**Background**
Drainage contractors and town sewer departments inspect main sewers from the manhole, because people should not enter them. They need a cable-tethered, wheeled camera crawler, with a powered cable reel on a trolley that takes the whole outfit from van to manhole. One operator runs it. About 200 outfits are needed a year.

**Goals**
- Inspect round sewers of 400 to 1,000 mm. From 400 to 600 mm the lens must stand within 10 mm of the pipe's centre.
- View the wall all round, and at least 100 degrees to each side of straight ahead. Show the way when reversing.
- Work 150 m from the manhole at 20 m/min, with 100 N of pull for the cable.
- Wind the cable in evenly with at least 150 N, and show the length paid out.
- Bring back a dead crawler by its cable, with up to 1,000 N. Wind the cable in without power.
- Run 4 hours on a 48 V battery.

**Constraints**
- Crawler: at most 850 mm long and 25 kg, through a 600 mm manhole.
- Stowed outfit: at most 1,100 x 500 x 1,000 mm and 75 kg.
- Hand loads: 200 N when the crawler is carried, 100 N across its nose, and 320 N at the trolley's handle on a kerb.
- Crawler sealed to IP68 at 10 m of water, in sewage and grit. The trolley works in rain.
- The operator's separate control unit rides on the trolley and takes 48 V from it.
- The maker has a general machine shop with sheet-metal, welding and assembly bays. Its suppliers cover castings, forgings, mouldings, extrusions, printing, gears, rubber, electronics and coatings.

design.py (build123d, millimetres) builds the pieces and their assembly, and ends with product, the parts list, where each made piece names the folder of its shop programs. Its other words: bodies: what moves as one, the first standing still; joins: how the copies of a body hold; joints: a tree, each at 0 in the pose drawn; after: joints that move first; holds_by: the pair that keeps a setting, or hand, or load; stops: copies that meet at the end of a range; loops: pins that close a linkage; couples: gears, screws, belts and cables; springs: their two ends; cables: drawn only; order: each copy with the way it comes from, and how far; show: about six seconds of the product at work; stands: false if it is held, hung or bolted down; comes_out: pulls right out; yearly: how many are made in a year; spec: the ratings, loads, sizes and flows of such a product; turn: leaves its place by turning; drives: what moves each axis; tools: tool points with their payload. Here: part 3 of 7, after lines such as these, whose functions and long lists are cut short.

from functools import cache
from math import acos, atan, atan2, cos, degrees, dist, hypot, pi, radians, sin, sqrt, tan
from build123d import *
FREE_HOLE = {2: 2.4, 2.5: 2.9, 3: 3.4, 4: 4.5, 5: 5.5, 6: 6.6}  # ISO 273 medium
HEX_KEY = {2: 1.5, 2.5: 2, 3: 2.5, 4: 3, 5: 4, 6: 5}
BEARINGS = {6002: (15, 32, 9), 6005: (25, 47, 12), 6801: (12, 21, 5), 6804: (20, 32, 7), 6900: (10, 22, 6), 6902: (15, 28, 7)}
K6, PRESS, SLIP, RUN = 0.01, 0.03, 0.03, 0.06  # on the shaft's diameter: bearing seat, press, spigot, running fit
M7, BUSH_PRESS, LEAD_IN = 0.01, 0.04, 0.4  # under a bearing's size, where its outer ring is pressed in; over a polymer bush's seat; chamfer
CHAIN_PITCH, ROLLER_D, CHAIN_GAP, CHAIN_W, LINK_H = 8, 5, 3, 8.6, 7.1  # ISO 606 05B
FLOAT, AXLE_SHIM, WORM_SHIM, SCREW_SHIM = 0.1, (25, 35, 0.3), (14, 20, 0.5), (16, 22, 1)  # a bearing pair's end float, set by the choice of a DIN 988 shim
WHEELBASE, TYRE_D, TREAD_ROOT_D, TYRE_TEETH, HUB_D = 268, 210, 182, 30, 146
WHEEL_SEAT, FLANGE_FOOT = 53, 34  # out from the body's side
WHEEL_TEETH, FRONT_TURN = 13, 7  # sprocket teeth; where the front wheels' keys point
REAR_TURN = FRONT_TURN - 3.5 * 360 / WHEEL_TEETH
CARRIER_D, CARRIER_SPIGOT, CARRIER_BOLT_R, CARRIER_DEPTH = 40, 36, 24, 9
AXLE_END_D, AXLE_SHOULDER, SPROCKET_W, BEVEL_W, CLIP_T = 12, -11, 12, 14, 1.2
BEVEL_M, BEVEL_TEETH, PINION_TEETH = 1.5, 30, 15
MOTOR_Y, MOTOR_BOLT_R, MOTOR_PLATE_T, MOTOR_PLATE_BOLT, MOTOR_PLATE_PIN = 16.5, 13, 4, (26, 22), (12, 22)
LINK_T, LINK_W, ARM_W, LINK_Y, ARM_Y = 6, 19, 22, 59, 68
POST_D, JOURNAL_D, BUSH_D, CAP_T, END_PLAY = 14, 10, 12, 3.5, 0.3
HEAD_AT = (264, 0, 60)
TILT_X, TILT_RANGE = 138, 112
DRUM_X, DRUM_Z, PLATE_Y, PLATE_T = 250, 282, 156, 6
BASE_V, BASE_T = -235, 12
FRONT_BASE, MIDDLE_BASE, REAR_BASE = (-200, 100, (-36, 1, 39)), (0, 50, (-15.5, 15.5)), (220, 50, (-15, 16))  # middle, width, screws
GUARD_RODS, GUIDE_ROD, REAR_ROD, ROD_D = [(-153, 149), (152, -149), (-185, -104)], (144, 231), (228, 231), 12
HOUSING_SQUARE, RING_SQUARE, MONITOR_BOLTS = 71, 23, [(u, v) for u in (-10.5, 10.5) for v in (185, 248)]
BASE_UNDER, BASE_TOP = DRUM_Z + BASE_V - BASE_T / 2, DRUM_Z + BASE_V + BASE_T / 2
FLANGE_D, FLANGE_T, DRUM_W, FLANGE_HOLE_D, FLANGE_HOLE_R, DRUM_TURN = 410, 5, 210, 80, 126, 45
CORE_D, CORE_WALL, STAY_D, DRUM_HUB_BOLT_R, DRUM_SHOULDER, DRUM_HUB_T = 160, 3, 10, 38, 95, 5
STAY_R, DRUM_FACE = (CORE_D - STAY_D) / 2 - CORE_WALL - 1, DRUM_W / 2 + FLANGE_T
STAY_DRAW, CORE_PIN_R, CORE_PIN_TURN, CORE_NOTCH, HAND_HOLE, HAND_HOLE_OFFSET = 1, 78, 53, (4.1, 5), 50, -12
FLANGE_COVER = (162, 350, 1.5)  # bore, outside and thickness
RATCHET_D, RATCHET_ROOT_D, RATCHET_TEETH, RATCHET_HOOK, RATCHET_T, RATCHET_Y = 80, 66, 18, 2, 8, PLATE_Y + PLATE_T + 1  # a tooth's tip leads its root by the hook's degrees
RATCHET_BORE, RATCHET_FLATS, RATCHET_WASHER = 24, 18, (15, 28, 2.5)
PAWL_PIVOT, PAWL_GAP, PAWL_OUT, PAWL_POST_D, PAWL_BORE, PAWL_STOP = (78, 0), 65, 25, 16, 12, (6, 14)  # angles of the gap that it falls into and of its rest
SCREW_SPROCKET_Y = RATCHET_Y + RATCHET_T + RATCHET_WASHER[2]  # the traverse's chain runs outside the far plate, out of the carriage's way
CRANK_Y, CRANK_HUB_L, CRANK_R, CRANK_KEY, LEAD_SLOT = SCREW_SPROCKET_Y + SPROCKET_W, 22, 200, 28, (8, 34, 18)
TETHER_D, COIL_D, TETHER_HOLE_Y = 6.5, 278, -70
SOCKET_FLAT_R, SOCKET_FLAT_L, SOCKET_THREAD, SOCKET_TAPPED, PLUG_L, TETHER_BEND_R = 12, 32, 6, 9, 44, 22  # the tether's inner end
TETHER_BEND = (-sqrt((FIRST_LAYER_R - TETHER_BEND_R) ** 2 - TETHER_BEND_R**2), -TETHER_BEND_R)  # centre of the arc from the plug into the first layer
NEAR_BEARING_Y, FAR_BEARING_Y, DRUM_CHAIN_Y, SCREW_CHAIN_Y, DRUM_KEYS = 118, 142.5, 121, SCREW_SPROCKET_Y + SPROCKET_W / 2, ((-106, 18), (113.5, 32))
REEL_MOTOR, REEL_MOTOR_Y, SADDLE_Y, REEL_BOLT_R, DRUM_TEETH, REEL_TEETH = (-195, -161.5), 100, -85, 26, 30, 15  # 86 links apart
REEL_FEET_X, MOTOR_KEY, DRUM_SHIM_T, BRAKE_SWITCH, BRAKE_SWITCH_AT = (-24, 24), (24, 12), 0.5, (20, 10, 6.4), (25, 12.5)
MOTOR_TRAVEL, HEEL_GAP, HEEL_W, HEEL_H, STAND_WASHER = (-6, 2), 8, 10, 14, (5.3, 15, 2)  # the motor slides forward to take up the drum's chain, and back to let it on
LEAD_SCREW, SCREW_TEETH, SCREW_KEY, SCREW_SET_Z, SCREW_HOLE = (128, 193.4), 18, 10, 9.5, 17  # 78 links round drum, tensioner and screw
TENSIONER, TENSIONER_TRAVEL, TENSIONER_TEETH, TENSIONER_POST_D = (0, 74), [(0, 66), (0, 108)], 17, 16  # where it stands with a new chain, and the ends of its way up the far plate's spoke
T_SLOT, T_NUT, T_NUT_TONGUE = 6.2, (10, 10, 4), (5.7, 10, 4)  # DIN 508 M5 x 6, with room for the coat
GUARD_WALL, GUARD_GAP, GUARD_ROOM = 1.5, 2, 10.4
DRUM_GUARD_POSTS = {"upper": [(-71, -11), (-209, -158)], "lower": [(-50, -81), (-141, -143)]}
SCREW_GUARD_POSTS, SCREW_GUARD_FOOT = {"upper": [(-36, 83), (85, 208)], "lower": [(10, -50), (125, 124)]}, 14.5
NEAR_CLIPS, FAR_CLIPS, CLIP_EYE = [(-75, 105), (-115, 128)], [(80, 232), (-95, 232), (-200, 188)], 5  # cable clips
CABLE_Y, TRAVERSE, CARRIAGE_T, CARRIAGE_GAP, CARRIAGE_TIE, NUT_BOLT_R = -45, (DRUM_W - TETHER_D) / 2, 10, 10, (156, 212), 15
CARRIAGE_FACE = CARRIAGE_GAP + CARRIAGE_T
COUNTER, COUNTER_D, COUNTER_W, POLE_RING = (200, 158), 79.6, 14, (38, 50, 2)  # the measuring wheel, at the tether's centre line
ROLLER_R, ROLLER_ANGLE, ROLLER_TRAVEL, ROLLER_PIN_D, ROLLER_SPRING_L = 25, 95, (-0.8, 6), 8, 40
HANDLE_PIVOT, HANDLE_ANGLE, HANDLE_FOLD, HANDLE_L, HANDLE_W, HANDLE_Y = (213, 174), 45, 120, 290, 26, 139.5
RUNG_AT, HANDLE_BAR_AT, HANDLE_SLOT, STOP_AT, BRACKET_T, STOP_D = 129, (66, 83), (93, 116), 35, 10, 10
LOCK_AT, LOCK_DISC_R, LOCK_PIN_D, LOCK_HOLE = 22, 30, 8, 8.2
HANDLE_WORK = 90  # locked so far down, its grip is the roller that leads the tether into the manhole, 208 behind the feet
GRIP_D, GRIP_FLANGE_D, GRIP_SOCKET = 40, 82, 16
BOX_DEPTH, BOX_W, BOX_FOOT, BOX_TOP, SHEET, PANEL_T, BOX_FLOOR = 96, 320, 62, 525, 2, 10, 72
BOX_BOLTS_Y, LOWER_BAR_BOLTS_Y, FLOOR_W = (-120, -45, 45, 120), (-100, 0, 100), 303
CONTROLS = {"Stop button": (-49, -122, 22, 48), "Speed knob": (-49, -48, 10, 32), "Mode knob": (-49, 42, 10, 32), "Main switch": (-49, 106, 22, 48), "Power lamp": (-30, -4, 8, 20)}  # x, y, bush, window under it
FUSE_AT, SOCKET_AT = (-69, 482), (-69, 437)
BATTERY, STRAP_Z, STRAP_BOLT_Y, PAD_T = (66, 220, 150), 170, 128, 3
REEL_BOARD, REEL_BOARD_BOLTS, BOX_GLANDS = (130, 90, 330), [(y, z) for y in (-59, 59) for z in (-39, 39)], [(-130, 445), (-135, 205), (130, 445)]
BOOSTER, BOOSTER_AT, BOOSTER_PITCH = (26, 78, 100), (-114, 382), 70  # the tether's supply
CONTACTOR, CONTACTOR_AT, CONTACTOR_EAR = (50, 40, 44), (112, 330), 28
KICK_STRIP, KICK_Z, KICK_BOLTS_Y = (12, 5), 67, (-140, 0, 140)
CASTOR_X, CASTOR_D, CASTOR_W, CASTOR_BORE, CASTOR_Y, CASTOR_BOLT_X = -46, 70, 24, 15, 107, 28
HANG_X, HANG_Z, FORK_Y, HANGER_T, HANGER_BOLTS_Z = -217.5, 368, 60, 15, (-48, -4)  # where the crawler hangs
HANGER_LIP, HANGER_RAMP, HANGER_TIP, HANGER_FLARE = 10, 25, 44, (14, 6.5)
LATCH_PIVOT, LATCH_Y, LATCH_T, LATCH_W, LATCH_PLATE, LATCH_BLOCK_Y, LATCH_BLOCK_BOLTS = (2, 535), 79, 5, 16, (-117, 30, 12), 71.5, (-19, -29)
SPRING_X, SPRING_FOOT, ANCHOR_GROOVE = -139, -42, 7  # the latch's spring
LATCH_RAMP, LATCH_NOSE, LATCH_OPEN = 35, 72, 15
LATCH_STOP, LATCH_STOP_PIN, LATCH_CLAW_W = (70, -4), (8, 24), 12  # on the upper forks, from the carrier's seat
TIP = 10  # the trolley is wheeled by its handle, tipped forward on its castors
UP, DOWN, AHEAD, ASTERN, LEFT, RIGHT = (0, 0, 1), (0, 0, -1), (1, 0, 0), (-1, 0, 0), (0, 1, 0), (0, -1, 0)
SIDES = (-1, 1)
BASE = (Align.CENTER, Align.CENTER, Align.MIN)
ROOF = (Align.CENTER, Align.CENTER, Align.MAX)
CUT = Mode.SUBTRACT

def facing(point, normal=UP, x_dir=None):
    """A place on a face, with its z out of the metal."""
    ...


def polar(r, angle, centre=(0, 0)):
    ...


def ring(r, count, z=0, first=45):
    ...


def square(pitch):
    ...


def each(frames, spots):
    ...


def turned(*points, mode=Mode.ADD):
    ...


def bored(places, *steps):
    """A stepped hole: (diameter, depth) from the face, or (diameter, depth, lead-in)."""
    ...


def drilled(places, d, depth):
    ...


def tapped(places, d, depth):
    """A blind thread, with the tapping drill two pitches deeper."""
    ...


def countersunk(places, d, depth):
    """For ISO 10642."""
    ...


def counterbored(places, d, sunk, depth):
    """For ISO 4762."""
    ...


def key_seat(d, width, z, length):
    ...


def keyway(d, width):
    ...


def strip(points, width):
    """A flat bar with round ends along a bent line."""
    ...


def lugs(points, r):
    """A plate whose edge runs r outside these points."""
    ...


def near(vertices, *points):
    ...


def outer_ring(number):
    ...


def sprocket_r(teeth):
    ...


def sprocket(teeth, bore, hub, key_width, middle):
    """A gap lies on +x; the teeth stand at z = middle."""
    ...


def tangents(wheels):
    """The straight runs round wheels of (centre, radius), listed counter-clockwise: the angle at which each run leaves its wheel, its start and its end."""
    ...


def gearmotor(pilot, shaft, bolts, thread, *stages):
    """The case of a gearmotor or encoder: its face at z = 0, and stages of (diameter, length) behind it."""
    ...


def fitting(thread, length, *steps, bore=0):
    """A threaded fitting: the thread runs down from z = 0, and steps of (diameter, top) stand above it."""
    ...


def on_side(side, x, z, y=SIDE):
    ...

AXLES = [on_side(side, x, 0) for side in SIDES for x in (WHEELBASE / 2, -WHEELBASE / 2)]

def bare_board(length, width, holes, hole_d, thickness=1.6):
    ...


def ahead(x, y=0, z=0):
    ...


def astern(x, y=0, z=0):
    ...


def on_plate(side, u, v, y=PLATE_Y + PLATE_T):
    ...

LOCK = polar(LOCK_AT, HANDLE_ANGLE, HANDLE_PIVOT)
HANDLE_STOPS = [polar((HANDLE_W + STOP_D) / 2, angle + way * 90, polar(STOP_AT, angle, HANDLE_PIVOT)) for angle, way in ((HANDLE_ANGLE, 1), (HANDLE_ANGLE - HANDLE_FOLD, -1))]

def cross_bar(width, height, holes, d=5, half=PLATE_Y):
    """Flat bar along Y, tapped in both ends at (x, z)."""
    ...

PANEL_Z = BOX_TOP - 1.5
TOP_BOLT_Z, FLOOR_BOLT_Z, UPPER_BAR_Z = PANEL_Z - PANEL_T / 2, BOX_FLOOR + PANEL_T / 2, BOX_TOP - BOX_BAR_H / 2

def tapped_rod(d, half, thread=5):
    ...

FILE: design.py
def make_flange_cover():
    """Clear sheet, bonded over a flange's holes, so that they can't carry a finger round with them."""
    bore, outside, thickness = FLANGE_COVER
    with BuildPart() as cover:
        with BuildSketch():
            Circle(outside / 2)
            Circle(bore / 2, mode=CUT)
        extrude(amount=thickness)
    return cover.part


CORE_ENDS = [Rot(turn, 0, 0) * Pos(0, 0, DRUM_W / 2) for turn in (180, 0)]


def make_drum_core():
    """Four pins in each flange centre and drive it by its notches, whatever the tube's tolerance.."""
    with BuildPart() as core:
        Cylinder(CORE_D / 2, DRUM_W)
        Hole(CORE_D / 2 - CORE_WALL)
        drilled([facing((-CORE_D / 2, HAND_HOLE_OFFSET, TETHER_HOLE_Y), ASTERN)], HAND_HOLE, 5 * CORE_WALL)
        with Locations(*CORE_ENDS), PolarLocations(CORE_PIN_R, 4, CORE_PIN_TURN):
            Box(3 * CORE_WALL, *CORE_NOTCH, align=ROOF, mode=CUT)
    return core.part


def make_drum_stay():
    """Shorter than the core, so that the four draw the flanges onto it."""
    return tapped_rod(STAY_D, (DRUM_W - STAY_DRAW) / 2)


def make_drum_hub():
    """z = 0 on the flange's outside."""
    inner, nose = DRUM_SHOULDER - DRUM_FACE, NEAR_BEARING_Y - DRUM_FACE
    with BuildPart() as hub:
        turned((12.52, inner, LEAD_IN), (22, inner, 1), (22, 0), (50, 0), (50, DRUM_HUB_T, 0.6), (18, DRUM_HUB_T), (18, nose), (12.52, nose))
        keyway(25, 8)
        countersunk(ring(DRUM_HUB_BOLT_R, 4, DRUM_HUB_T), 5, DRUM_HUB_T)
    return hub.part


TETHER_GRIP = facing((-SOCKET_FLAT_R, 0, TETHER_HOLE_Y), ASTERN)
SHAFT_NEAR_END, CRANK_SEAT = -NEAR_BEARING_Y - 13, SCREW_SPROCKET_Y + 1 + CRANK_KEY / 2


def make_drum_shaft():
    """Hollow at the near end, for the slip ring's lead."""
    journal, stub, far_end, tip = (25 + K6) / 2, (14 - SLIP) / 2, FAR_BEARING_Y + 12, CRANK_Y + CRANK_HUB_L - END_PLAY
    with BuildPart() as shaft:
        turned((0, SHAFT_NEAR_END), (journal, SHAFT_NEAR_END, 0.6), (journal, -DRUM_SHOULDER), (15, -DRUM_SHOULDER), (15, DRUM_SHOULDER), (journal, DRUM_SHOULDER), (journal, far_end + 0.5, LEAD_IN),
               (RATCHET_BORE / 2 - 0.1, far_end + 0.5), (RATCHET_BORE / 2 - 0.1, RATCHET_Y + RATCHET_T, LEAD_IN), (stub, RATCHET_Y + RATCHET_T), (stub, tip, LEAD_IN), (0, tip))
        with Locations(*[facing((side * (RATCHET_FLATS / 2 - 0.1), 0, RATCHET_Y + RATCHET_T), (side, 0, 0)) for side in SIDES]):
            Box(RATCHET_BORE, 2 * RATCHET_T, 5, align=BASE, mode=CUT)
        bored([facing((0, 0, SHAFT_NEAR_END), DOWN)], (16, 12, LEAD_IN), (12, TETHER_HOLE_Y - SHAFT_NEAR_END + 7))
        with Locations(TETHER_GRIP):  # the socket for the tether's inner end seals on this flat
            Box(30, SOCKET_FLAT_L, 5, align=BASE, mode=CUT)
        bored([TETHER_GRIP], (12, SOCKET_TAPPED), (11, SOCKET_FLAT_R))
        for seat in DRUM_KEYS:
            key_seat(25, 8, *seat)
        key_seat(14, 5, CRANK_SEAT, CRANK_KEY)
        tapped([Pos(0, 0, tip)], 5, 10)
    return shaft.part


def ratchet_tooth(angle):
    """Root and tip of the face that holds. Seen from the near side, the tether turns the wheel clockwise."""
    return polar(RATCHET_ROOT_D / 2, angle), polar(RATCHET_D / 2, angle - RATCHET_HOOK)


def make_ratchet_wheel():
    """Its undercut teeth draw the pawl in.."""
    with BuildPart() as wheel:
        with BuildSketch() as teeth:
            Polygon(*[corner for k in range(RATCHET_TEETH) for corner in ratchet_tooth(PAWL_GAP - DRUM_TURN + 360 * k / RATCHET_TEETH)], align=None)
            fillet(teeth.vertices().filter_by(lambda v: hypot(v.X, v.Y) < RATCHET_D / 2 - 1), 0.5)
        extrude(amount=RATCHET_T)
        with BuildSketch():
            Circle(RATCHET_BORE / 2)
            Rectangle(RATCHET_FLATS, 2 * RATCHET_BORE, mode=Mode.INTERSECT)
        extrude(amount=RATCHET_T, mode=CUT)
    return wheel.part


PAWL_TIP = Vector(ratchet_tooth(PAWL_GAP)[0]) * 0.85 + Vector(ratchet_tooth(PAWL_GAP - 360 / RATCHET_TEETH)[1]) * 0.15 - Vector(PAWL_PIVOT)  # on a tooth's back, from the pivot
PAWL_L, PAWL_THROW = PAWL_TIP.length, degrees(atan2(PAWL_TIP.Y, PAWL_TIP.X)) - PAWL_OUT
PAWL_BACK = Vector(0, -9), Vector(PAWL_L - 18, -19)
PAWL_SLOPE = (PAWL_BACK[1] - PAWL_BACK[0]).normalized()
PAWL_REST = tuple(Vector(PAWL_PIVOT) + (PAWL_BACK[0] + PAWL_SLOPE * 40 + PAWL_SLOPE.rotate(Axis.Z, -90) * PAWL_STOP[0] / 2).rotate(Axis.Z, PAWL_OUT))[:2]


def make_pawl():
    """Thrown in before the brake is released, it rides on the ratchet by its weight and holds the drum when the crank is let go.

    Under power it lies past centre on its stop pin. Origin on its pivot.
    """
    with BuildPart() as pawl:
        with BuildSketch():
            Polygon(*PAWL_BACK, (PAWL_L - 3.2, -13), (PAWL_L, 0), (PAWL_L - 20, -8), (0, 7), align=None)
            Circle(PAWL_BORE)
        extrude(amount=RATCHET_T)
        drilled([Pos(0, 0, RATCHET_T)], PAWL_BORE, RATCHET_T)
    return pawl.part


PAWL_CAP_Y = RATCHET_Y + RATCHET_T + END_PLAY


def make_pawl_post():
    """Pressed into the far plate, whose inside is z = 0, up to its head."""
    seat, journal, shoulder, top = (PAWL_POST_D + PRESS) / 2, PAWL_BORE / 2 - 0.1, RATCHET_Y - PLATE_Y, PAWL_CAP_Y - PLATE_Y
    with BuildPart() as post:
        turned((0, -3), (11, -3, LEAD_IN), (11, 0), (seat, 0), (seat, shoulder, LEAD_IN), (journal, shoulder), (journal, top, LEAD_IN), (0, top))
        tapped([Pos(0, 0, top)], 5, 10)
    return post.part


@cache
def crank_hub():
    with BuildPart() as hub:
        turned((7, 0, LEAD_IN), (16, 0), (16, 4), (13, 4), (13, CRANK_HUB_L - 3), (16, CRANK_HUB_L - 3), (16, CRANK_HUB_L, 1), (7, CRANK_HUB_L))
        keyway(14, 5)
    return hub.part


@cache
def crank():
    """Hangs idle on its hub until it is pushed in, when its dogs catch."""
    with BuildPart() as arm:
        with BuildSketch(Plane.XY.offset(4.2)):
            Circle(21)
            add(strip([(0, 0), (CRANK_R, 0)], 20))
            Circle(13 + RUN / 2, mode=CUT)
        extrude(amount=CRANK_HUB_L - 7.4)
        with Locations((CRANK_R, 0, CRANK_HUB_L - 3.2)):
            turned((0, 0), (7, 0), (11, 40), (11, 60, 3), (0, 60))
    return arm.part

REEL_MOTOR_STAGES = (62, 40), (66, 14), (62, 36), (58, 12), (63, 111), (90, 10), (84, 20)
REEL_MOTOR_TAIL = facing((0, 0, -sum(length for _, length in REEL_MOTOR_STAGES)), DOWN)


@cache
def reel_motor_case():
    with BuildPart() as case:
        add(gearmotor(40, 14, (REEL_BOLT_R, 4), 5, *REEL_MOTOR_STAGES))
        drilled([REEL_MOTOR_TAIL], 16 + RUN, 8.2)
    return case.part


@cache
def brake_lever():
    """Turned down, its cam lifts the brake and stays there.."""
    with BuildPart() as lever:
        with BuildSketch(Plane.XY.offset(0.2)):
            Circle(12)
            add(strip([(0, 0), (56, 0)], 12))
        extrude(amount=4)
        with Locations((0, 0, 0.2)):
            Cylinder(8, 8.2, align=ROOF)
    return lever.part


@cache
def brake_switch():
    """The brake's lever holds its button in. With the lever down it opens the contactor's coil, so that nothing runs without its brake.."""
    with BuildPart() as switch:
        Box(*BRAKE_SWITCH, align=BASE)
        with Locations(facing((3, -BRAKE_SWITCH[1] / 2, 2.5), RIGHT)):
            Cylinder(1.2, 1.5, align=BASE)
    return switch.part


@cache
def gland():
    return fitting(12, 8, (16.8, 3.5), (12, 5.5), (16.7, 17), (14, 22), bore=7)


def make_core_grommet():
    """Fills the hand hole, and stands on the shaft's flat astride the plug. It slips sideways onto the tether, and its saddle leads that into the first layer.

    With the tether wound off it lifts out. Origin on the drum's axis, level with the plug.
    """
    under, slot = TETHER_BEND[0], TETHER_D + 0.5
    with BuildPart() as grommet:
        with BuildSketch(astern(under, HAND_HOLE_OFFSET)):
            Circle(HAND_HOLE / 2 - 0.2)
        extrude(amount=CORE_D / 2)
        Cylinder(CORE_D / 2, 2 * HAND_HOLE, mode=Mode.INTERSECT)
        with BuildSketch(astern(-SOCKET_FLAT_R)):
            Rectangle(14, SOCKET_FLAT_L - 0.4)
            Rectangle(14, 17, mode=CUT)
        extrude(amount=-under - SOCKET_FLAT_R)
        with BuildSketch():
            Circle(CORE_D)
            with Locations(TETHER_BEND):
                Circle(TETHER_BEND_R - slot / 2, mode=CUT)
        extrude(amount=slot / 2, both=True, mode=CUT)
    return grommet.part


@cache
def tether_coil():
    """200 m in nine layers; the counter stops the drum with ten turns left, which take the pull."""
    turns, layers = int(DRUM_W / TETHER_D), 9
    pitch, rise = DRUM_W / turns, (COIL_D - CORE_D) / 2 / layers
    with BuildPart() as coil:
        with BuildSketch(Plane.XZ):
            with Locations((CORE_D / 2, 0)):
                Rectangle((layers - 0.5) * rise, DRUM_W - pitch, align=(Align.MIN, Align.CENTER))
            spots = [(layer, turn) for layer in range(layers) for turn in range(turns) if layer == layers - 1 or turn in (0, turns - 1)]
            with Locations(*[(CORE_D / 2 + (layer + 0.5) * rise, (turn + 0.5) * pitch - DRUM_W / 2) for layer, turn in spots]):
                Circle(TETHER_D / 2)
        revolve(axis=Axis.Z)
    return coil.part


def drum_bearing_housing(bearing_y):
    """z = 0 on the side plate's inside."""
    top = PLATE_Y - bearing_y
    turned((20.5, 0), (56, 0), (56, 9, 0.6), (30, 9), (30, top, 1), (23.5, top, LEAD_IN), (23.5, top - 12), (20.5, top - 12))
    drilled([Pos(*p, 9) for p in square(HOUSING_SQUARE)], 4, 9)


def make_near_housing():
    with BuildPart() as housing:
        drum_bearing_housing(NEAR_BEARING_Y)
        width, reach, depth = LEAD_SLOT
        extrude(strip([(0, 0), (-reach, 0)], width), amount=depth, dir=UP, mode=CUT)  # open toward the plate, to pass over the slip ring's lead
    return housing.part


def make_far_housing():
    with BuildPart() as housing:
        drum_bearing_housing(FAR_BEARING_Y)
    return housing.part


@cache
def drum_ring_case():
    with BuildPart() as case:
        turned((0, 0), (20, 0), (20, 20, 1), (6.1, 20), (6.1, 10), (0, 10))
        drilled([facing((*p, 0), DOWN) for p in square(RING_SQUARE)], 4, 9)
    return case.part


MOTOR_HEIGHT = DRUM_Z + REEL_MOTOR[1] - BASE_TOP
HEEL_X = FRONT_BASE[0] + FRONT_BASE[1] / 2 + HEEL_GAP - REEL_MOTOR[0]
DRAW_SCREW = ahead(HEEL_X + HEEL_W, -MOTOR_HEIGHT - BASE_T / 2, BRACKET_T / 2)


def motor_stand(top, heel=False):
    """Origin on the motor's axis."""
    width = 72
    with BuildSketch() as outline:
        with Locations((0, -MOTOR_HEIGHT)):
            Rectangle(width, MOTOR_HEIGHT + min(top, 0), align=(Align.CENTER, Align.MIN))
        if heel:
            with Locations((HEEL_X + HEEL_W, -MOTOR_HEIGHT)):
                Rectangle(HEEL_X + HEEL_W, HEEL_H, align=(Align.MAX, Align.MIN))
                Rectangle(HEEL_W, HEEL_H, align=(Align.MAX, Align.MAX))
            fillet(near(outline.vertices(), (HEEL_X, -MOTOR_HEIGHT)), HEEL_GAP + MOTOR_TRAVEL[0])
            fillet(near(outline.vertices(), *[(x, HEEL_H - MOTOR_HEIGHT) for x in (width / 2, HEEL_X + HEEL_W)]), BRACKET_T / 2)
        if top > 0:
            Circle(top)
        Circle(20.1 if top > 0 else 31.5, mode=CUT)
    extrude(outline.sketch, amount=BRACKET_T)
    tapped([facing((x, -MOTOR_HEIGHT, BRACKET_T / 2), RIGHT) for x in REEL_FEET_X], 5, 12)


def make_reel_motor_stand():
    """Its heel hangs behind the base bar."""
    with BuildPart() as stand:
        motor_stand(36, heel=True)
        drilled([DRAW_SCREW], FREE_HOLE[5], HEEL_W)
        drilled(ring(REEL_BOLT_R, 4, BRACKET_T), FREE_HOLE[5], BRACKET_T)
    return stand.part


def make_reel_motor_saddle():
    with BuildPart() as saddle:
        motor_stand(-8)
    return saddle.part


def round_wheels(wheels):
    """The outline of a band round wheels of (centre, radius), listed counter-clockwise."""
    runs = tangents(wheels)
    with BuildSketch() as outline:
        with BuildLine():
            for (centre, r), (meet, _, arrival), (leave, start, end) in zip(wheels, runs[-1:] + runs[:-1], runs):
                ThreePointArc(arrival, polar(r, meet + (leave - meet) % 360 / 2, centre), start)
                Line(start, end)
        make_face()
    return outline.sketch


def round_sprockets(sprockets, margin):
    """The outline of a chain round sprockets of (centre, teeth), with a margin outside its links."""
    return round_wheels([(centre, sprocket_r(teeth) + LINK_H / 2 + margin) for centre, teeth in sprockets])


def guard_half(sprockets, room, side, openings, domes):
    """Builds one half of a guard round its posts. It slides on across the chain; x along the chain from the drum's axis, z as the trolley's y.

    Openings and domes are (centres, radius, from, to).
    """
    extrude(Pos(0, 0, room[0] - GUARD_WALL) * round_sprockets(sprockets, GUARD_GAP + GUARD_WALL), amount=room[1] - room[0] + 2 * GUARD_WALL, dir=UP)
    for rounds, mode in ((domes, Mode.ADD), (openings, CUT)):
        for centres, r, first, last in rounds:
            if len(centres) > 1:
                extrude(Pos(0, 0, first) * round_wheels([(centre, r) for centre in centres]), amount=last - first, dir=UP, mode=mode)
            else:
                with Locations((*centres[0], first)):
                    Cylinder(r, last - first, align=BASE, mode=mode)
    extrude(Pos(0, 0, room[0]) * round_sprockets(sprockets, GUARD_GAP), amount=room[1] - room[0], dir=UP, mode=CUT)
    split(bisect_by=Plane((0, 0.15 if side > 0 else -0.15, 0), z_dir=(0, side, 0)))


def chain_line(end):
    """The turn about the drum's axis that points x at this place on the side plate."""
    return Rot(0, 0, -degrees(atan2(end[1], end[0])))


def along_chain(end, posts):
    return [tuple((chain_line(end).inverse() * Pos(u, -v)).position)[:2] for u, v in posts]


def drum_guard(half):
    """Screwed to the inside of the far plate, with room for the motor's whole travel."""
    room, posts = (DRUM_CHAIN_Y - GUARD_ROOM / 2, DRUM_CHAIN_Y + GUARD_ROOM / 2), along_chain(REEL_MOTOR, DRUM_GUARD_POSTS[half])
    axis, motor = (0, 0), along_chain(REEL_MOTOR, [(REEL_MOTOR[0] + shift, REEL_MOTOR[1]) for shift in MOTOR_TRAVEL[::-1]])
    openings = [([axis], 52, DRUM_FACE, room[0]), (motor, 32, DRUM_FACE, room[0]), ([axis], 23.5, room[0], PLATE_Y), (motor, 17, room[0], 132.5)]
    with BuildPart() as guard:
        with Locations(*[(*post, room[1]) for post in posts]):
            Cylinder(4.5, PLATE_Y - room[1], align=BASE)
        guard_half([(axis, DRUM_TEETH), *[(end, REEL_TEETH) for end in motor]], room, posts[0][1], openings, [(motor, 17 + GUARD_WALL, room[1], 132.5 + GUARD_WALL)])
        with Locations(*along_chain(REEL_MOTOR, GUARD_RODS[-1:])):  # the tie rod fills this notch in the upper half's rim
            Box(ROD_D, ROD_D + GUARD_GAP, PLATE_Y, align=BASE, mode=CUT)
        drilled([Pos(*post, PLATE_Y) for post in posts], 2.7, 11)
    return guard.part


def traverse_guard(half):
    """Screwed to the outside of the far plate."""
    room, posts = (SCREW_CHAIN_Y - GUARD_ROOM / 2, SCREW_CHAIN_Y + GUARD_ROOM / 2), along_chain(LEAD_SCREW, SCREW_GUARD_POSTS[half])
    axis, end, slack, taut = along_chain(LEAD_SCREW, [(0, 0), LEAD_SCREW, *TENSIONER_TRAVEL])
    foot, back, front, skirt, dome = PLATE_Y + PLATE_T, room[0] - GUARD_WALL, room[1] + GUARD_WALL, RATCHET_D / 2 + GUARD_GAP, CRANK_Y + 1
    openings = [([axis], skirt, foot, back), ([axis], 17, back, front), ([end], 13, back, dome)]
    domes = [([axis], skirt + GUARD_WALL, foot, room[0]), ([end], 13 + GUARD_WALL, room[1], dome + GUARD_WALL)]
    if half == "upper":
        way, r, roof = [(slack[0], 0), slack, taut, (taut[0], 0)], TENSIONER_POST_D / 2 + 1, TENSIONER_CAP_Y + CAP_T + 0.8
        openings += [(way, r, back, roof), ([slack, taut], HEX_KEY[5] / 2 + 0.5, roof, roof + GUARD_WALL)]
        domes += [(way, r + GUARD_WALL, room[1], roof + GUARD_WALL)]
    with BuildPart() as guard:
        with Locations(*[(*post, foot) for post in posts]):
            Cylinder(6, front - foot, align=BASE)
        for post in posts:
            extrude(Pos(0, 0, back) * strip([post, (max(post[0], 0), 0)], 10), amount=front - back, dir=UP)
        guard_half([(axis, SCREW_TEETH), (taut, TENSIONER_TEETH), (end, SCREW_TEETH)], room, posts[0][1], openings, domes)
        with Locations((skirt, 7, foot)):
            Box(30, 34, back - foot, align=BASE, mode=CUT)
        counterbored([Pos(*post, front) for post in posts], 4, front - foot - SCREW_GUARD_FOOT, front - foot)
    return guard.part


def make_upper_drum_guard():
    return drum_guard("upper")


def make_lower_drum_guard():
    return drum_guard("lower")


def make_upper_traverse_guard():
    return traverse_guard("upper")


def make_lower_traverse_guard():
    return traverse_guard("lower")


TENSIONER_Y, TENSIONER_CAP_Y = (SCREW_CHAIN_Y + side * BEARINGS[6900][2] / 2 for side in SIDES)


def make_tensioner_post():
    """One screw through it clamps the tensioner's bearing on it, and both in the slot of the far plate, whose outside is z = 0.."""
    bore, _, width = BEARINGS[6900]
    hole, foot, seat, shoulder = FREE_HOLE[5] / 2, TENSIONER_POST_D / 2, (bore - SLIP) / 2, TENSIONER_Y - PLATE_Y - PLATE_T
    top = shoulder + width - END_PLAY
    with BuildPart() as post:
        turned((hole, 0), (foot, 0, LEAD_IN), (foot, shoulder - 2, LEAD_IN), (6.5, shoulder - 2), (6.5, shoulder), (seat, shoulder), (seat, top, LEAD_IN), (hole, top))
    return post.part


@cache
def tensioner_sprocket():
    """With the outer ring of its 6900 bearing."""
    _, seat, width = BEARINGS[6900]
    with BuildPart() as wheel:
        add(sprocket(TENSIONER_TEETH, seat, 30, 0, width / 2))
        split(bisect_by=Plane.XY.offset(width), keep=Keep.BOTTOM)
        add(outer_ring(6900))
    return wheel.part


@cache
def t_nut():
    """Its shoulders bear at z = 0, and its tongue lies along y."""
    with BuildPart() as nut:
        Box(*T_NUT, align=ROOF)
        Box(*T_NUT_TONGUE, align=BASE)
        Hole(2.5)
    return nut.part


@cache
def tapping_screw(d, length):
    """ISO 7049."""
    with BuildPart() as screw:
        turned((0, -length), (0.1 * d, -length), (d / 2, 0.8 * d - length), (d / 2, 0), (0.94 * d, 0), (0.94 * d, 0.48 * d), (0.64 * d, 0.83 * d), (0, 0.83 * d))
        with Locations(*[Location((0, 0, 0.83 * d), turn) for turn in (0, 90)]):
            Box(d, 0.2 * d, 0.4 * d, align=ROOF, mode=CUT)
    return screw.part


@cache
def cable_clip():
    """The cable lies along x."""
    with BuildPart() as piece:
        Box(14, 14, 1.5, align=BASE)
        with Locations(facing((0, 0, CLIP_EYE), AHEAD)):
            Cylinder(4.2, 6)
            Cylinder(3, 6, mode=CUT)
    return piece.part


# ---------------------------------------------------------------- trolley: traverse and handle
BRACKET_Y = PLATE_Y - BRACKET_T
SCREW_SEAT = BEARINGS[6900][2] + FLOAT + SCREW_SHIM[2]  # the reversing screw's near bearing has its shim behind it
ROLLER = polar((COUNTER_D + TETHER_D) / 2 + ROLLER_R, ROLLER_ANGLE, COUNTER)
ROLLER_ANCHOR, READ_HEAD = polar(-ROLLER_SPRING_L, ROLLER_ANGLE, ROLLER), polar(sum(POLE_RING[:2]) / 4, 150, COUNTER)


def traverse_bracket(side):
    """Origin on the handle's pivot, z out of the trolley from its inner face."""
    def spot(p):
        return -side * (p[0] - HANDLE_PIVOT[0]), p[1] - HANDLE_PIVOT[1]

    seat = SCREW_SEAT if side < 0 else BEARINGS[6900][2]
    with BuildPart() as bracket:
        with BuildSketch():
            add(strip([spot(p) for p in (LEAD_SCREW, GUIDE_ROD, REAR_ROD)], 30))
            add(lugs([spot(p) for p in (REAR_ROD, polar(STOP_AT, HANDLE_ANGLE, HANDLE_PIVOT), HANDLE_STOPS[1], (HANDLE_STOPS[1][0], REAR_ROD[1]))], 11))
        extrude(amount=BRACKET_T)
        bored([facing((*spot(LEAD_SCREW), 0), DOWN)], (22, seat, LEAD_IN), (SCREW_HOLE, BRACKET_T))
        bored([facing((*spot(p), 0), DOWN) for p in (GUIDE_ROD, REAR_ROD)], (ROD_D + 0.1, BRACKET_T, LEAD_IN))
        bored([facing((*spot(p), 0), DOWN) for p in HANDLE_STOPS], (STOP_D - PRESS, BRACKET_T, LEAD_IN))
        drilled([Pos(*spot(p), BRACKET_T) for p in [HANDLE_PIVOT] + [LOCK] * (side > 0)], 12, BRACKET_T)
    return bracket.part


def make_near_bracket():
    return traverse_bracket(-1)


def make_far_bracket():
    return traverse_bracket(1)


@cache
def lead_screw():
    journal, end, tip = (10 + K6) / 2, BRACKET_Y + 6, SCREW_SPROCKET_Y + SPROCKET_W
    with BuildPart() as screw:
        turned((0, -end), (journal, -end, LEAD_IN), (journal, -BRACKET_Y), (6.5, -BRACKET_Y), (6.5, -136), (8, -136), (8, 136), (6.5, 136), (6.5, BRACKET_Y), (journal, BRACKET_Y), (journal, tip, LEAD_IN), (0, tip))
        key_seat(10, 3, SCREW_CHAIN_Y, SCREW_KEY)
    return screw.part


SCREW_SET = ahead(12, 0, SCREW_SET_Z)


@cache
def screw_sprocket():
    with BuildPart() as wheel:
        add(sprocket(SCREW_TEETH, 10.04, 24, 3, SPROCKET_W / 2))
        drilled([SCREW_SET], 3, 6)
    return wheel.part


@cache
def lead_nut():
    with BuildPart() as nut:
        turned((8.05, -12), (11.95, -12, 1), (11.95, -4), (18.5, -4), (18.5, 0), (11.95, 0), (11.95, CARRIAGE_T, 1), (8.05, CARRIAGE_T))
        drilled(ring(NUT_BOLT_R, 2, 0, 0), FREE_HOLE[3], 4)
    return nut.part


def from_screw(p):
    return p[0] - LEAD_SCREW[0], p[1] - LEAD_SCREW[1]


def make_carriage():
    """One of two like cheeks, which ride on both guide rods with the wheels between them. Origin on the reversing screw."""
    guides, pins = ([from_screw(p) for p in spots] for spots in ((REAR_ROD, GUIDE_ROD), (COUNTER, CARRIAGE_TIE)))
    slot = [from_screw(polar(end - side * 0.05, ROLLER_ANGLE, ROLLER)) for side, end in zip(SIDES, ROLLER_TRAVEL)]
    with BuildPart() as carriage:
        with BuildSketch():
            add(lugs([polar(11, 150), polar(11, 230), pins[0], *guides], 11))
            add(strip(slot, ROLLER_PIN_D + 0.05), mode=CUT)
        extrude(amount=CARRIAGE_T)
        for d, spots in ((24, [(0, 0)]), (14, guides), (10, pins)):
            bored([Pos(*p, CARRIAGE_T) for p in spots], (d, CARRIAGE_T, LEAD_IN))
        drilled(ring(NUT_BOLT_R, 2, CARRIAGE_T, 0), 3, CARRIAGE_T)
        for d, spot in ((4, ROLLER_ANCHOR), (8, READ_HEAD)):
            drilled([Pos(*from_screw(spot), CARRIAGE_T)], d, CARRIAGE_T)
    return carriage.part


def make_carriage_pin():
    """The measuring wheel's axle, and the tie between the cheeks."""
    r, half = (10 - SLIP) / 2, CARRIAGE_FACE - END_PLAY / 2
    with BuildPart() as pin:
        turned((0, -half), (r, -half, LEAD_IN), (r, half, LEAD_IN), (0, half))
        tapped([facing((0, 0, end * half), (0, 0, end)) for end in SIDES], 5, 10)
    return pin.part


def make_roller_post():
    """Its ends slide in the cheeks' slots, and a spring pulls each toward the measuring wheel.."""
    journal, pin, shoulder = (JOURNAL_D - RUN) / 2, (ROLLER_PIN_D - RUN) / 2, CARRIAGE_GAP - END_PLAY / 2
    half = [(journal, shoulder, 0.3), (pin, shoulder), (pin, CARRIAGE_FACE, LEAD_IN), (0, CARRIAGE_FACE)]
    with BuildPart() as post:
        turned(*[(r, -z, *chamfered) for r, z, *chamfered in half[::-1]], *half)
        tapped([facing((0, 0, end * CARRIAGE_FACE), (0, 0, end)) for end in SIDES], 4, 9.5)
    return post.part


def make_cable_roller():
    """Presses the tether into the measuring wheel's groove with 17 N."""
    half = CARRIAGE_GAP - 0.5
    with BuildPart() as roller:
        turned((5.05, -half, LEAD_IN), (ROLLER_R, -half, 1), (ROLLER_R, half, 1), (5.05, half, LEAD_IN))
    return roller.part


def make_measuring_wheel():
    """The sheave over which the tether leaves, rearward and down, on two 6900 bearings. A turn is 250 mm of tether."""
    root, half, groove, seat = (COUNTER_D - TETHER_D) / 2, COUNTER_W / 2, TETHER_D / 2 + 0.25, (22 - M7) / 2
    rim, hub, face = root + TETHER_D - 1, (POLE_RING[0] - RUN) / 2, half + POLE_RING[2]
    with BuildPart() as wheel:
        turned((9.5, -half), (rim, -half, 1), (rim, -groove), (root, -groove), (root, groove), (rim, groove), (rim, half, 1), (hub, half), (hub, face, 0.3), (seat, face, LEAD_IN), (seat, -6), (9.5, -6))
    return wheel.part


def make_handle_arm():
    """z out of the trolley from its inner face."""
    with BuildPart() as arm:
        with BuildSketch():
            add(strip([(0, 0), (HANDLE_L, 0)], HANDLE_W))
            Circle(LOCK_DISC_R)
            add(strip([(x, 0) for x in HANDLE_SLOT], 6), mode=CUT)
        extrude(amount=LINK_T)
        drilled([Pos(0, 0, LINK_T)], BUSH_D, LINK_T)
        drilled([Pos(*polar(LOCK_AT, angle), LINK_T) for angle in (-HANDLE_FOLD, -HANDLE_WORK, 0)], LOCK_HOLE, LINK_T)  # the plunger locks it folded, at work and raised
        countersunk([Pos(x, 0, LINK_T) for x in (*HANDLE_BAR_AT, RUNG_AT, HANDLE_L)], 5, LINK_T)
    return arm.part


def make_handle_bar():
    with BuildPart() as bar:
        cross_bar(30, BRACKET_T, [(x - sum(HANDLE_BAR_AT) / 2, 0) for x in HANDLE_BAR_AT], half=HANDLE_Y)
    return bar.part


def make_handle_rod():
    """The rung, and the grip's axle."""
    return tapped_rod(ROD_D, HANDLE_Y)


GRIP_FACE, GRIP_FLANGE_W = HANDLE_Y - 0.5, 24


def make_grip_flange():
    """z in from its outer face."""
    with BuildPart() as flange:
        turned((6.15, 0, 0.5), (GRIP_FLANGE_D / 2, 0, 1.5), (GRIP_FLANGE_D / 2, 8), (GRIP_D / 2 + 4, GRIP_FLANGE_W), (GRIP_D / 2 - 0.05, GRIP_FLANGE_W, 0.6), (GRIP_D / 2 - 0.05, GRIP_FLANGE_W - GRIP_SOCKET), (6.15, GRIP_FLANGE_W - GRIP_SOCKET))
    return flange.part


GRIP_L = 2 * (GRIP_FACE - GRIP_FLANGE_W + GRIP_SOCKET)


def make_grip_tube():
    with BuildPart() as tube:
        Cylinder(GRIP_D / 2, GRIP_L)
        Hole(GRIP_D / 2 - 6)
    return tube.part


PIVOT_THREAD = (-PLATE_T + 3, -PLATE_T - BRACKET_T + 0.5)


def make_handle_pivot():
    """A slotted shoulder screw, M12; z = 0 on the side plate."""
    pin, tip = (JOURNAL_D - RUN) / 2, HANDLE_Y - PLATE_Y - PLATE_T - 0.5
    with BuildPart() as pivot:
        turned((0, tip), (pin, tip, LEAD_IN), (pin, PIVOT_THREAD[1]), (6, PIVOT_THREAD[1] + 1), (6, PIVOT_THREAD[0]), (4.8, PIVOT_THREAD[0]), (4.8, 0), (13, 0), (13, 4, 1.5), (0, 4))
        with Locations((0, 0, 4)):
            Box(2.5, 30, 2, align=ROOF, mode=CUT)
    return pivot.part


@cache
def plunger_pin():
    with BuildPart() as pin:
        turned((0, -22), (LOCK_PIN_D / 2, -22, 0.8), (LOCK_PIN_D / 2, 12), (10, 12, 1), (12, 26, 3), (0, 26))
    return pin.part


# ---------------------------------------------------------------- trolley: electrical box and hanger
BOX_H, BEND_R, SHELL_DEPTH, PANEL_D = BOX_TOP - BOX_FOOT, 2.5, BOX_DEPTH - 2, BOX_DEPTH - SHEET
BOOSTER_BOLTS = [(BOOSTER_AT[0] + y, BOOSTER_AT[1] + z) for y, z in square(BOOSTER_PITCH)]
CONTACTOR_BOLTS = [(CONTACTOR_AT[0], CONTACTOR_AT[1] + side * CONTACTOR_EAR) for side in SIDES]
CLINCH_NUTS = [(side * STRAP_BOLT_Y, STRAP_Z) for side in SIDES] + CONTACTOR_BOLTS
BACK_HOLES = (  # diameter, y, z
    [(FREE_HOLE[5], y, z) for y in BOX_BOLTS_Y for z in (FLOOR_BOLT_Z, TOP_BOLT_Z)] + [(5.4, y, z) for y, z in CLINCH_NUTS]
    + [(4.2, y, REEL_BOARD[2] + z) for y, z in REEL_BOARD_BOLTS] + [(12.3, y, z) for y, z in BOX_GLANDS] + [(FREE_HOLE[3], y, z) for y, z in BOOSTER_BOLTS])
SIDE_FITTINGS = [(-1, *FUSE_AT, 20), (-1, *SOCKET_AT, 20), (1, *SOCKET_AT, 16)]  # side, x, z, thread
PANEL_BOLTS = [(x, y) for x in (-88, -10) for y in (-148, 148)] + [(-88, 0), (-10, 12)] + [(x, side * y) for x, y in ((-88, 74), (-10, 90)) for side in SIDES]
LATCH_BOLTS = [(LATCH_PIVOT[0] + x, side * LATCH_BLOCK_Y) for side in SIDES for x in LATCH_BLOCK_BOLTS]


def make_box_shell():
    """Back and sides; x = 0 on the outside of the back, z = 0 at its foot."""
    with BuildPart() as shell:
        with BuildSketch():
            RectangleRounded(2 * SHELL_DEPTH, BOX_W, BEND_R + SHEET, align=(Align.MAX, Align.CENTER))
            with Locations((-SHEET, 0)):
                RectangleRounded(2 * SHELL_DEPTH, BOX_W - 2 * SHEET, BEND_R, align=(Align.MAX, Align.CENTER), mode=CUT)
            Rectangle(SHELL_DEPTH, BOX_W, align=(Align.MAX, Align.CENTER), mode=Mode.INTERSECT)
        extrude(amount=BOX_H)
        for d, y, z in BACK_HOLES:
            drilled([ahead(0, y, z - BOX_FOOT)], d, SHEET)
        for side, x, z, thread in SIDE_FITTINGS:
            drilled([on_side(side, x, z - BOX_FOOT, BOX_W / 2)], thread + 0.3, SHEET)
    return shell.part


def deck_outline(width):
    with BuildSketch() as outline:
        with Locations((-SHEET, 0)):
            RectangleRounded(PANEL_D, width, 3, align=(Align.MAX, Align.CENTER))
    return outline.sketch


def box_deck(width):
    """x = 0 on the outside of the box's back; tapped in its front and back edges."""
    extrude(deck_outline(width), amount=PANEL_T)
    tapped([place for y in BOX_BOLTS_Y for place in (ahead(-SHEET, y, PANEL_T / 2), astern(-BOX_DEPTH, y, PANEL_T / 2))], 5, 13)


def make_box_top():
    with BuildPart() as top:
        box_deck(BOX_W - 2 * SHEET - 0.6)
        for x, y, _, window in CONTROLS.values():  # the controls are nutted to the thin panel
            drilled([Pos(x, y, PANEL_T)], window, PANEL_T)
        drilled([Pos(*p, PANEL_T) for p in PANEL_BOLTS + LATCH_BOLTS], 4, PANEL_T)
    return top.part


def make_box_floor():
    """The gaps at its ends drain and vent the box."""
    with BuildPart() as floor:
        box_deck(FLOOR_W)
        tapped([on_side(side, CASTOR_X + k * CASTOR_BOLT_X, PANEL_T / 2, FLOOR_W / 2) for side in SIDES for k in SIDES], 5, 12)
    return floor.part


def make_control_panel():
    """Its seam is caulked against rain."""
    with BuildPart() as panel:
        extrude(deck_outline(BOX_W - 2 * SHEET - 0.6), amount=BOX_TOP - PANEL_Z)
        for x, y, thread, _ in CONTROLS.values():
            drilled([Pos(x, y, 2)], thread + 0.5, 2)
        drilled([Pos(*p, 2) for p in PANEL_BOLTS + LATCH_BOLTS], FREE_HOLE[4], 2)
    return panel.part


FORK_PLACES = [(side * (FORK_Y + HANGER_T / 2), HANG_Z + end * WHEELBASE / 2) for side in SIDES for end in SIDES]


def make_box_front():
    """z out of the box from its inner face."""
    rib = FORK_Y + HANGER_T / 2
    with BuildPart() as front:
        with BuildSketch():
            RectangleRounded(BOX_W, BOX_H, 3, align=(Align.CENTER, Align.MIN))
        extrude(amount=PANEL_T)
        with BuildSketch():
            with Locations((0, BOX_H / 2 + 4)):
                RectangleRounded(2 * rib - 22, BOX_H - 46, 11)
                with GridLocations(rib + BOX_W / 2 + 1, 0, 2, 1):
                    RectangleRounded(BOX_W / 2 - rib - 21, BOX_H - 46, 11)
        extrude(amount=6, mode=CUT)
        countersunk([Pos(y, z - BOX_FOOT, PANEL_T) for y in BOX_BOLTS_Y for z in (FLOOR_BOLT_Z, TOP_BOLT_Z)], 5, PANEL_T)
        drilled([Pos(y, z + step - BOX_FOOT, PANEL_T) for y, z in FORK_PLACES for step in HANGER_BOLTS_Z], FREE_HOLE[6], PANEL_T)
        drilled([Pos(y, KICK_Z - BOX_FOOT, PANEL_T) for y in KICK_BOLTS_Y], 3, PANEL_T)
    return front.part


def make_kick_strip():
    """Along the foot of the box's front."""
    height, thick = KICK_STRIP
    with BuildPart() as bar:
        Box(BOX_W, height, thick, align=BASE)
        countersunk([Pos(y, 0, thick) for y in KICK_BOLTS_Y], 3, thick)
    return bar.part


STRAP_W, STRAP_END, STRAP_DEPTH = 30, STRAP_BOLT_Y + 9, BATTERY[0] + PAD_T - 1


def make_battery_strap():
    """x = 0 on the inside of the box's back."""
    depth, half = STRAP_DEPTH, BATTERY[1] / 2 + 1
    with BuildPart() as strap:
        with BuildSketch() as section:
            outside = [(-SHEET, STRAP_END), (-SHEET, half + SHEET), (-depth - SHEET, half + SHEET)]
            inside = [(-depth, half), (0, half), (0, STRAP_END)]
            Polygon(*outside, *[(x, -y) for x, y in outside[::-1] + inside[::-1]], *inside, align=None)
            fillet(near(section.vertices(), *[(x, side * y) for side in SIDES for x, y in (outside[1], inside[0])]), BEND_R)
            fillet(near(section.vertices(), *[(x, side * y) for side in SIDES for x, y in (outside[2], inside[1])]), BEND_R + SHEET)
        extrude(amount=STRAP_W / 2, both=True)
        drilled([ahead(0, side * STRAP_BOLT_Y) for side in SIDES], FREE_HOLE[5], SHEET)
    return strap.part


@cache
def battery():
    with BuildPart() as pack:
        with BuildSketch():
            RectangleRounded(*BATTERY[:2], 6, align=(Align.MAX, Align.CENTER))
        extrude(amount=BATTERY[2])
    return pack.part


@cache
def battery_pad():
    """The strap squeezes it by a third."""
    with BuildPart() as pad:
        Box(PAD_T, BATTERY[1] - 20, STRAP_W, align=(Align.MIN, Align.CENTER, Align.CENTER))
    return pad.part


BOOSTER_THREADS = [ahead(0, *p) for p in square(BOOSTER_PITCH)]


@cache
def booster():
    """x = 0 on the box's back, which is its heat sink."""
    with BuildPart() as case:
        Box(*BOOSTER, align=(Align.MAX, Align.CENTER, Align.CENTER))
        drilled(BOOSTER_THREADS, 3, 8)
    return case.part

@cache
def contactor():
    """x = 0 on the box's back."""
    with BuildPart() as case:
        Box(*CONTACTOR, align=(Align.MAX, Align.CENTER, Align.CENTER))
        Box(SHEET, 24, 2 * CONTACTOR_EAR + 12, align=(Align.MAX, Align.CENTER, Align.CENTER))
        drilled([ahead(0, 0, side * CONTACTOR_EAR) for side in SIDES], FREE_HOLE[4], SHEET)
    return case.part


BARREL_L = 16


@cache
def contact_block():
    """Pushed onto the barrel of a 22 mm button, under its nut."""
    with BuildPart() as block:
        with Locations((0, 0, 5)):
            Box(30, 30, 10, align=ROOF)
            Box(10, 30, 29, align=ROOF)
        bored([Pos(0, 0, 5)], (22 - PRESS, 5, LEAD_IN))
    return block.part


@cache
def rotary_control():
    """Body, M10 bush and 6 mm shaft."""
    with BuildPart() as control:
        turned((0, -16), (12, -16), (12, 0), (5, 0), (5, 7, 0.5), (3, 7), (3, 17, 0.5), (0, 17))
    return control.part


@cache
def clinch_nut():
    with BuildPart() as nut:
        turned((2, -0.9), (2.7, -0.9), (2.7, 0), (3.95, 0), (3.95, 2), (2, 2))
    return nut.part


@cache
def socket_with_cap():
    with BuildPart() as socket:
        add(fitting(20, 18, (27, 3), (22, 6), (26, 13)))
        with BuildSketch(Plane.XY.offset(10)):
            add(lugs([(-4, -8), (0, -18), (4, -8)], 2))
        extrude(amount=2)
    return socket.part


@cache
def knob():
    with BuildPart() as piece:
        turned((9, 0.6), (15.5, 0.6), (15.5, 7, 0.6), (13.5, 7), (13.5, 18, 0.6), (0, 18), (0, 15.5), (3 - PRESS / 2, 15.5), (3 - PRESS / 2, 6.5, LEAD_IN), (9, 6.5))
        with Locations((0, 0, 13)):
            with PolarLocations(14.5, 12):
                Cylinder(2, 11, mode=CUT)
    return piece.part


def make_reel_board():
    return bare_board(*REEL_BOARD[:2], REEL_BOARD_BOLTS, 3.2)


FORK_REACH = -BOX_DEPTH - PANEL_T - HANG_X


def make_hanger_fork():
    """Origin in the seat for one of the crawler's axle carriers, which goes in over the lip and slides home down its ramp.

    The tapered tips steer the body between the forks..
    """
    r, lip, (flare_l, flare_w) = CARRIER_D / 2 + 0.2, HANGER_LIP - CARRIER_D / 2, HANGER_FLARE
    foot, slope = polar(r, -90 - HANGER_RAMP, (0, r - CARRIER_D / 2)), tan(radians(HANGER_RAMP))
    corner, crest = (r, foot[1] - (r - foot[0]) * slope), foot[0] - (lip - foot[1]) / slope
    with BuildPart() as fork:
        with BuildSketch() as outline:
            Polygon((-HANGER_TIP, lip - 11), (-HANGER_TIP, lip - 20), (FORK_REACH, -60), (FORK_REACH, 8), (r, 8), corner, (crest, lip), (crest - 2, lip), align=None)
            fillet(near(outline.vertices(), corner), r)
        extrude(amount=HANGER_T / 2, both=True)
        with BuildSketch(Plane.XZ):
            Polygon((-HANGER_TIP, HANGER_T / 2 - flare_w), (flare_l - HANGER_TIP, HANGER_T / 2), (-HANGER_TIP, HANGER_T / 2), align=None)
            mirror(about=Plane.XZ)
        extrude(amount=60, both=True, mode=CUT)
        tapped([ahead(FORK_REACH, z) for z in HANGER_BOLTS_Z], 6, 14)
        drilled([Pos(SPRING_X - HANG_X, SPRING_FOOT, HANGER_T / 2)], 4, HANGER_T)
        drilled([Pos(*LATCH_STOP, HANGER_T / 2)], LATCH_STOP_PIN[0] - PRESS, HANGER_T)
    return fork.part


HELD = Vector(HANG_X - LATCH_PIVOT[0], HANG_Z + WHEELBASE / 2 - LATCH_PIVOT[1])
LATCH_PLATE_Z = BOX_TOP + LATCH_PLATE[2] / 2
SPRING_Y, SPRING_FOOT_Z = FORK_Y - ANCHOR_GROOVE, HANG_Z + WHEELBASE / 2 + SPRING_FOOT
LATCH_PLATE_BOLTS = [(LATCH_PLATE[0] + step - LATCH_PIVOT[0], LATCH_PLATE_Z - LATCH_PIVOT[1]) for step in (-8, 8)]


def make_latch_arm():
    """Hooks over a front axle carrier, whose pull runs through the pivot and so can't lift it.

    A carrier that comes in lifts it by its ramp nose. With the hook clear of a carrier on the fork's lip, its claw meets the pin in that fork,
    close to where the hand lifts, so that the pivot is not prised up. The claw is.
    """
    outward = HELD.normalized()
    touch, upward = HELD + outward * ((CARRIER_D + LATCH_W) / 2 + 0.8), Vector(outward.Y, -outward.X)
    tip, knee = touch - upward * 4, touch + upward * 22
    pin, aside = HELD + Vector(LATCH_STOP), (LATCH_STOP_PIN[0] + LATCH_CLAW_W) / 2
    heel, toe = (Vector(pin.length + reach, aside).rotate(Axis.Z, degrees(atan2(pin.Y, pin.X)) + LATCH_OPEN) for reach in (aside + 2, -4))
    with BuildPart() as arm:
        with BuildSketch():
            add(strip([(0, 0), (knee.X + 14, 0), (knee.X, knee.Y), (tip.X, tip.Y), polar(LATCH_NOSE, 180 - LATCH_RAMP, (tip.X, tip.Y))], LATCH_W))
            with BuildLine(mode=Mode.PRIVATE):
                claw = CenterArc((0, 0), heel.length, 180, degrees(atan2(-heel.Y, -heel.X)))
            SlotArc(claw, LATCH_CLAW_W)
            add(strip([(heel.X, heel.Y), (toe.X, toe.Y)], LATCH_CLAW_W))
        extrude(amount=LATCH_T / 2, both=True)
        drilled([Pos(0, 0, LATCH_T / 2)], FREE_HOLE[5], LATCH_T)
        drilled([Pos(*p, LATCH_T / 2) for p in LATCH_PLATE_BOLTS], FREE_HOLE[4], LATCH_T)
    return arm.part


def make_latch_plate():
    with BuildPart() as plate:
        cross_bar(*LATCH_PLATE[1:], [(-8, 0), (8, 0)], 4, LATCH_Y)
        tapped([astern(-LATCH_PLATE[1] / 2, SPRING_Y)], 4, 9.5)
    return plate.part


@cache
def tension_spring(wire, outside, length, foot_axis):
    """Hangs from z = 0, on an anchor along x and one along foot_axis."""
    r = (outside - wire) / 2
    loop = r - wire / 2 - 1.5
    with BuildPart() as spring:
        with Locations((0, 0, -length / 2)):
            Cylinder(r + wire / 2, length - 2 * loop - r - 1)
            Cylinder(r - wire / 2, length, mode=CUT)
        with Locations(facing((0, 0, -loop), AHEAD), facing((0, 0, loop - length), foot_axis)):
            Torus(r, wire / 2)
    return spring.part


def spring_anchor():
    return fitting(4, 8, (6, ANCHOR_GROOVE - 1), (3, ANCHOR_GROOVE + 1), (6, ANCHOR_GROOVE + 3))


def make_latch_rod():
    return tapped_rod(STAY_D, LATCH_Y)


def make_latch_block():
    """Origin on the latch's pivot."""
    foot = BOX_TOP - LATCH_PIVOT[1]
    with BuildPart() as block:
        with BuildSketch() as outline:
            Circle(-foot)
            with Locations((0, foot)):
                Rectangle(-2 * foot, -foot, align=(Align.CENTER, Align.MIN))
                Rectangle(5 - LATCH_BLOCK_BOLTS[1], 6.5, align=(Align.MAX, Align.MIN))
            fillet(near(outline.vertices(), (foot, foot + 6.5)), 3.3)
        extrude(amount=7, both=True)
        bored([Pos(0, 0, 7)], (STAY_D + 0.2, 14))
        drilled([facing((x, foot + 6.5, 0), LEFT) for x in LATCH_BLOCK_BOLTS], FREE_HOLE[4], 6.5)
    return block.part


@cache
def motor_sprocket():
    with BuildPart() as wheel:
        add(sprocket(REEL_TEETH, 14.02, 30, 5, DRUM_CHAIN_Y - NEAR_BEARING_Y))
        drilled([ahead(15, 0, 8.7)], 4, 7)
    return wheel.part


@cache
def edge_seal():
    """The box's front squeezes it by a fifth."""
    with BuildPart() as seal:
        Box(2.5, SHEET, BOX_H, align=(Align.MAX, Align.CENTER, Align.MIN))
    return seal.part


# ---------------------------------------------------------------- where everything sits
def z_at(frames, z):
    return each(frames, [Pos(0, 0, z)])


def either_side(frames, z):
    return each(frames, [Pos(0, 0, z), Rot(180, 0, 0) * Pos(0, 0, z)])


def upright(u, v, y):
    """In the trolley, from the drum's axis; x to the rear, y up, z toward the near side."""
    return trolley * facing((DRUM_X + u, y, DRUM_Z + v), RIGHT)


def outside(spots, sides=SIDES, y=PLATE_Y + PLATE_T):
    return [trolley * on_plate(side, u, v, y) for side in sides for u, v in spots]


trolley = Pos(CASTOR_X, 0, CASTOR_D / 2) * Rot(0, -TIP, 0) * Pos(-CASTOR_X, 0, -CASTOR_D / 2)
crawler = trolley * facing((HANG_X, 0, HANG_Z), ASTERN, UP)
head = crawler * Pos(*HEAD_AT)
camera = head * Pos(TILT_X, 0, 0)

walls = each([crawler], AXLES)  # right front, right rear, left front, left rear
axles = [wall * Rot(0, 0, turn) for wall, turn in zip(walls, (FRONT_TURN, REAR_TURN) * 2)]
wheels = z_at(axles, WHEEL_SEAT)
MESH = -BEVEL_TEETH / PINION_TEETH * ((FRONT_TURN + 180 / BEVEL_TEETH - 180) % (360 / BEVEL_TEETH))
pinions = [crawler * Rot(turn, 0, 0) * facing((WHEELBASE / 2, -MOTOR_Y, 0), ASTERN, RIGHT) * Rot(0, 0, MESH) for turn in (0, 180)]
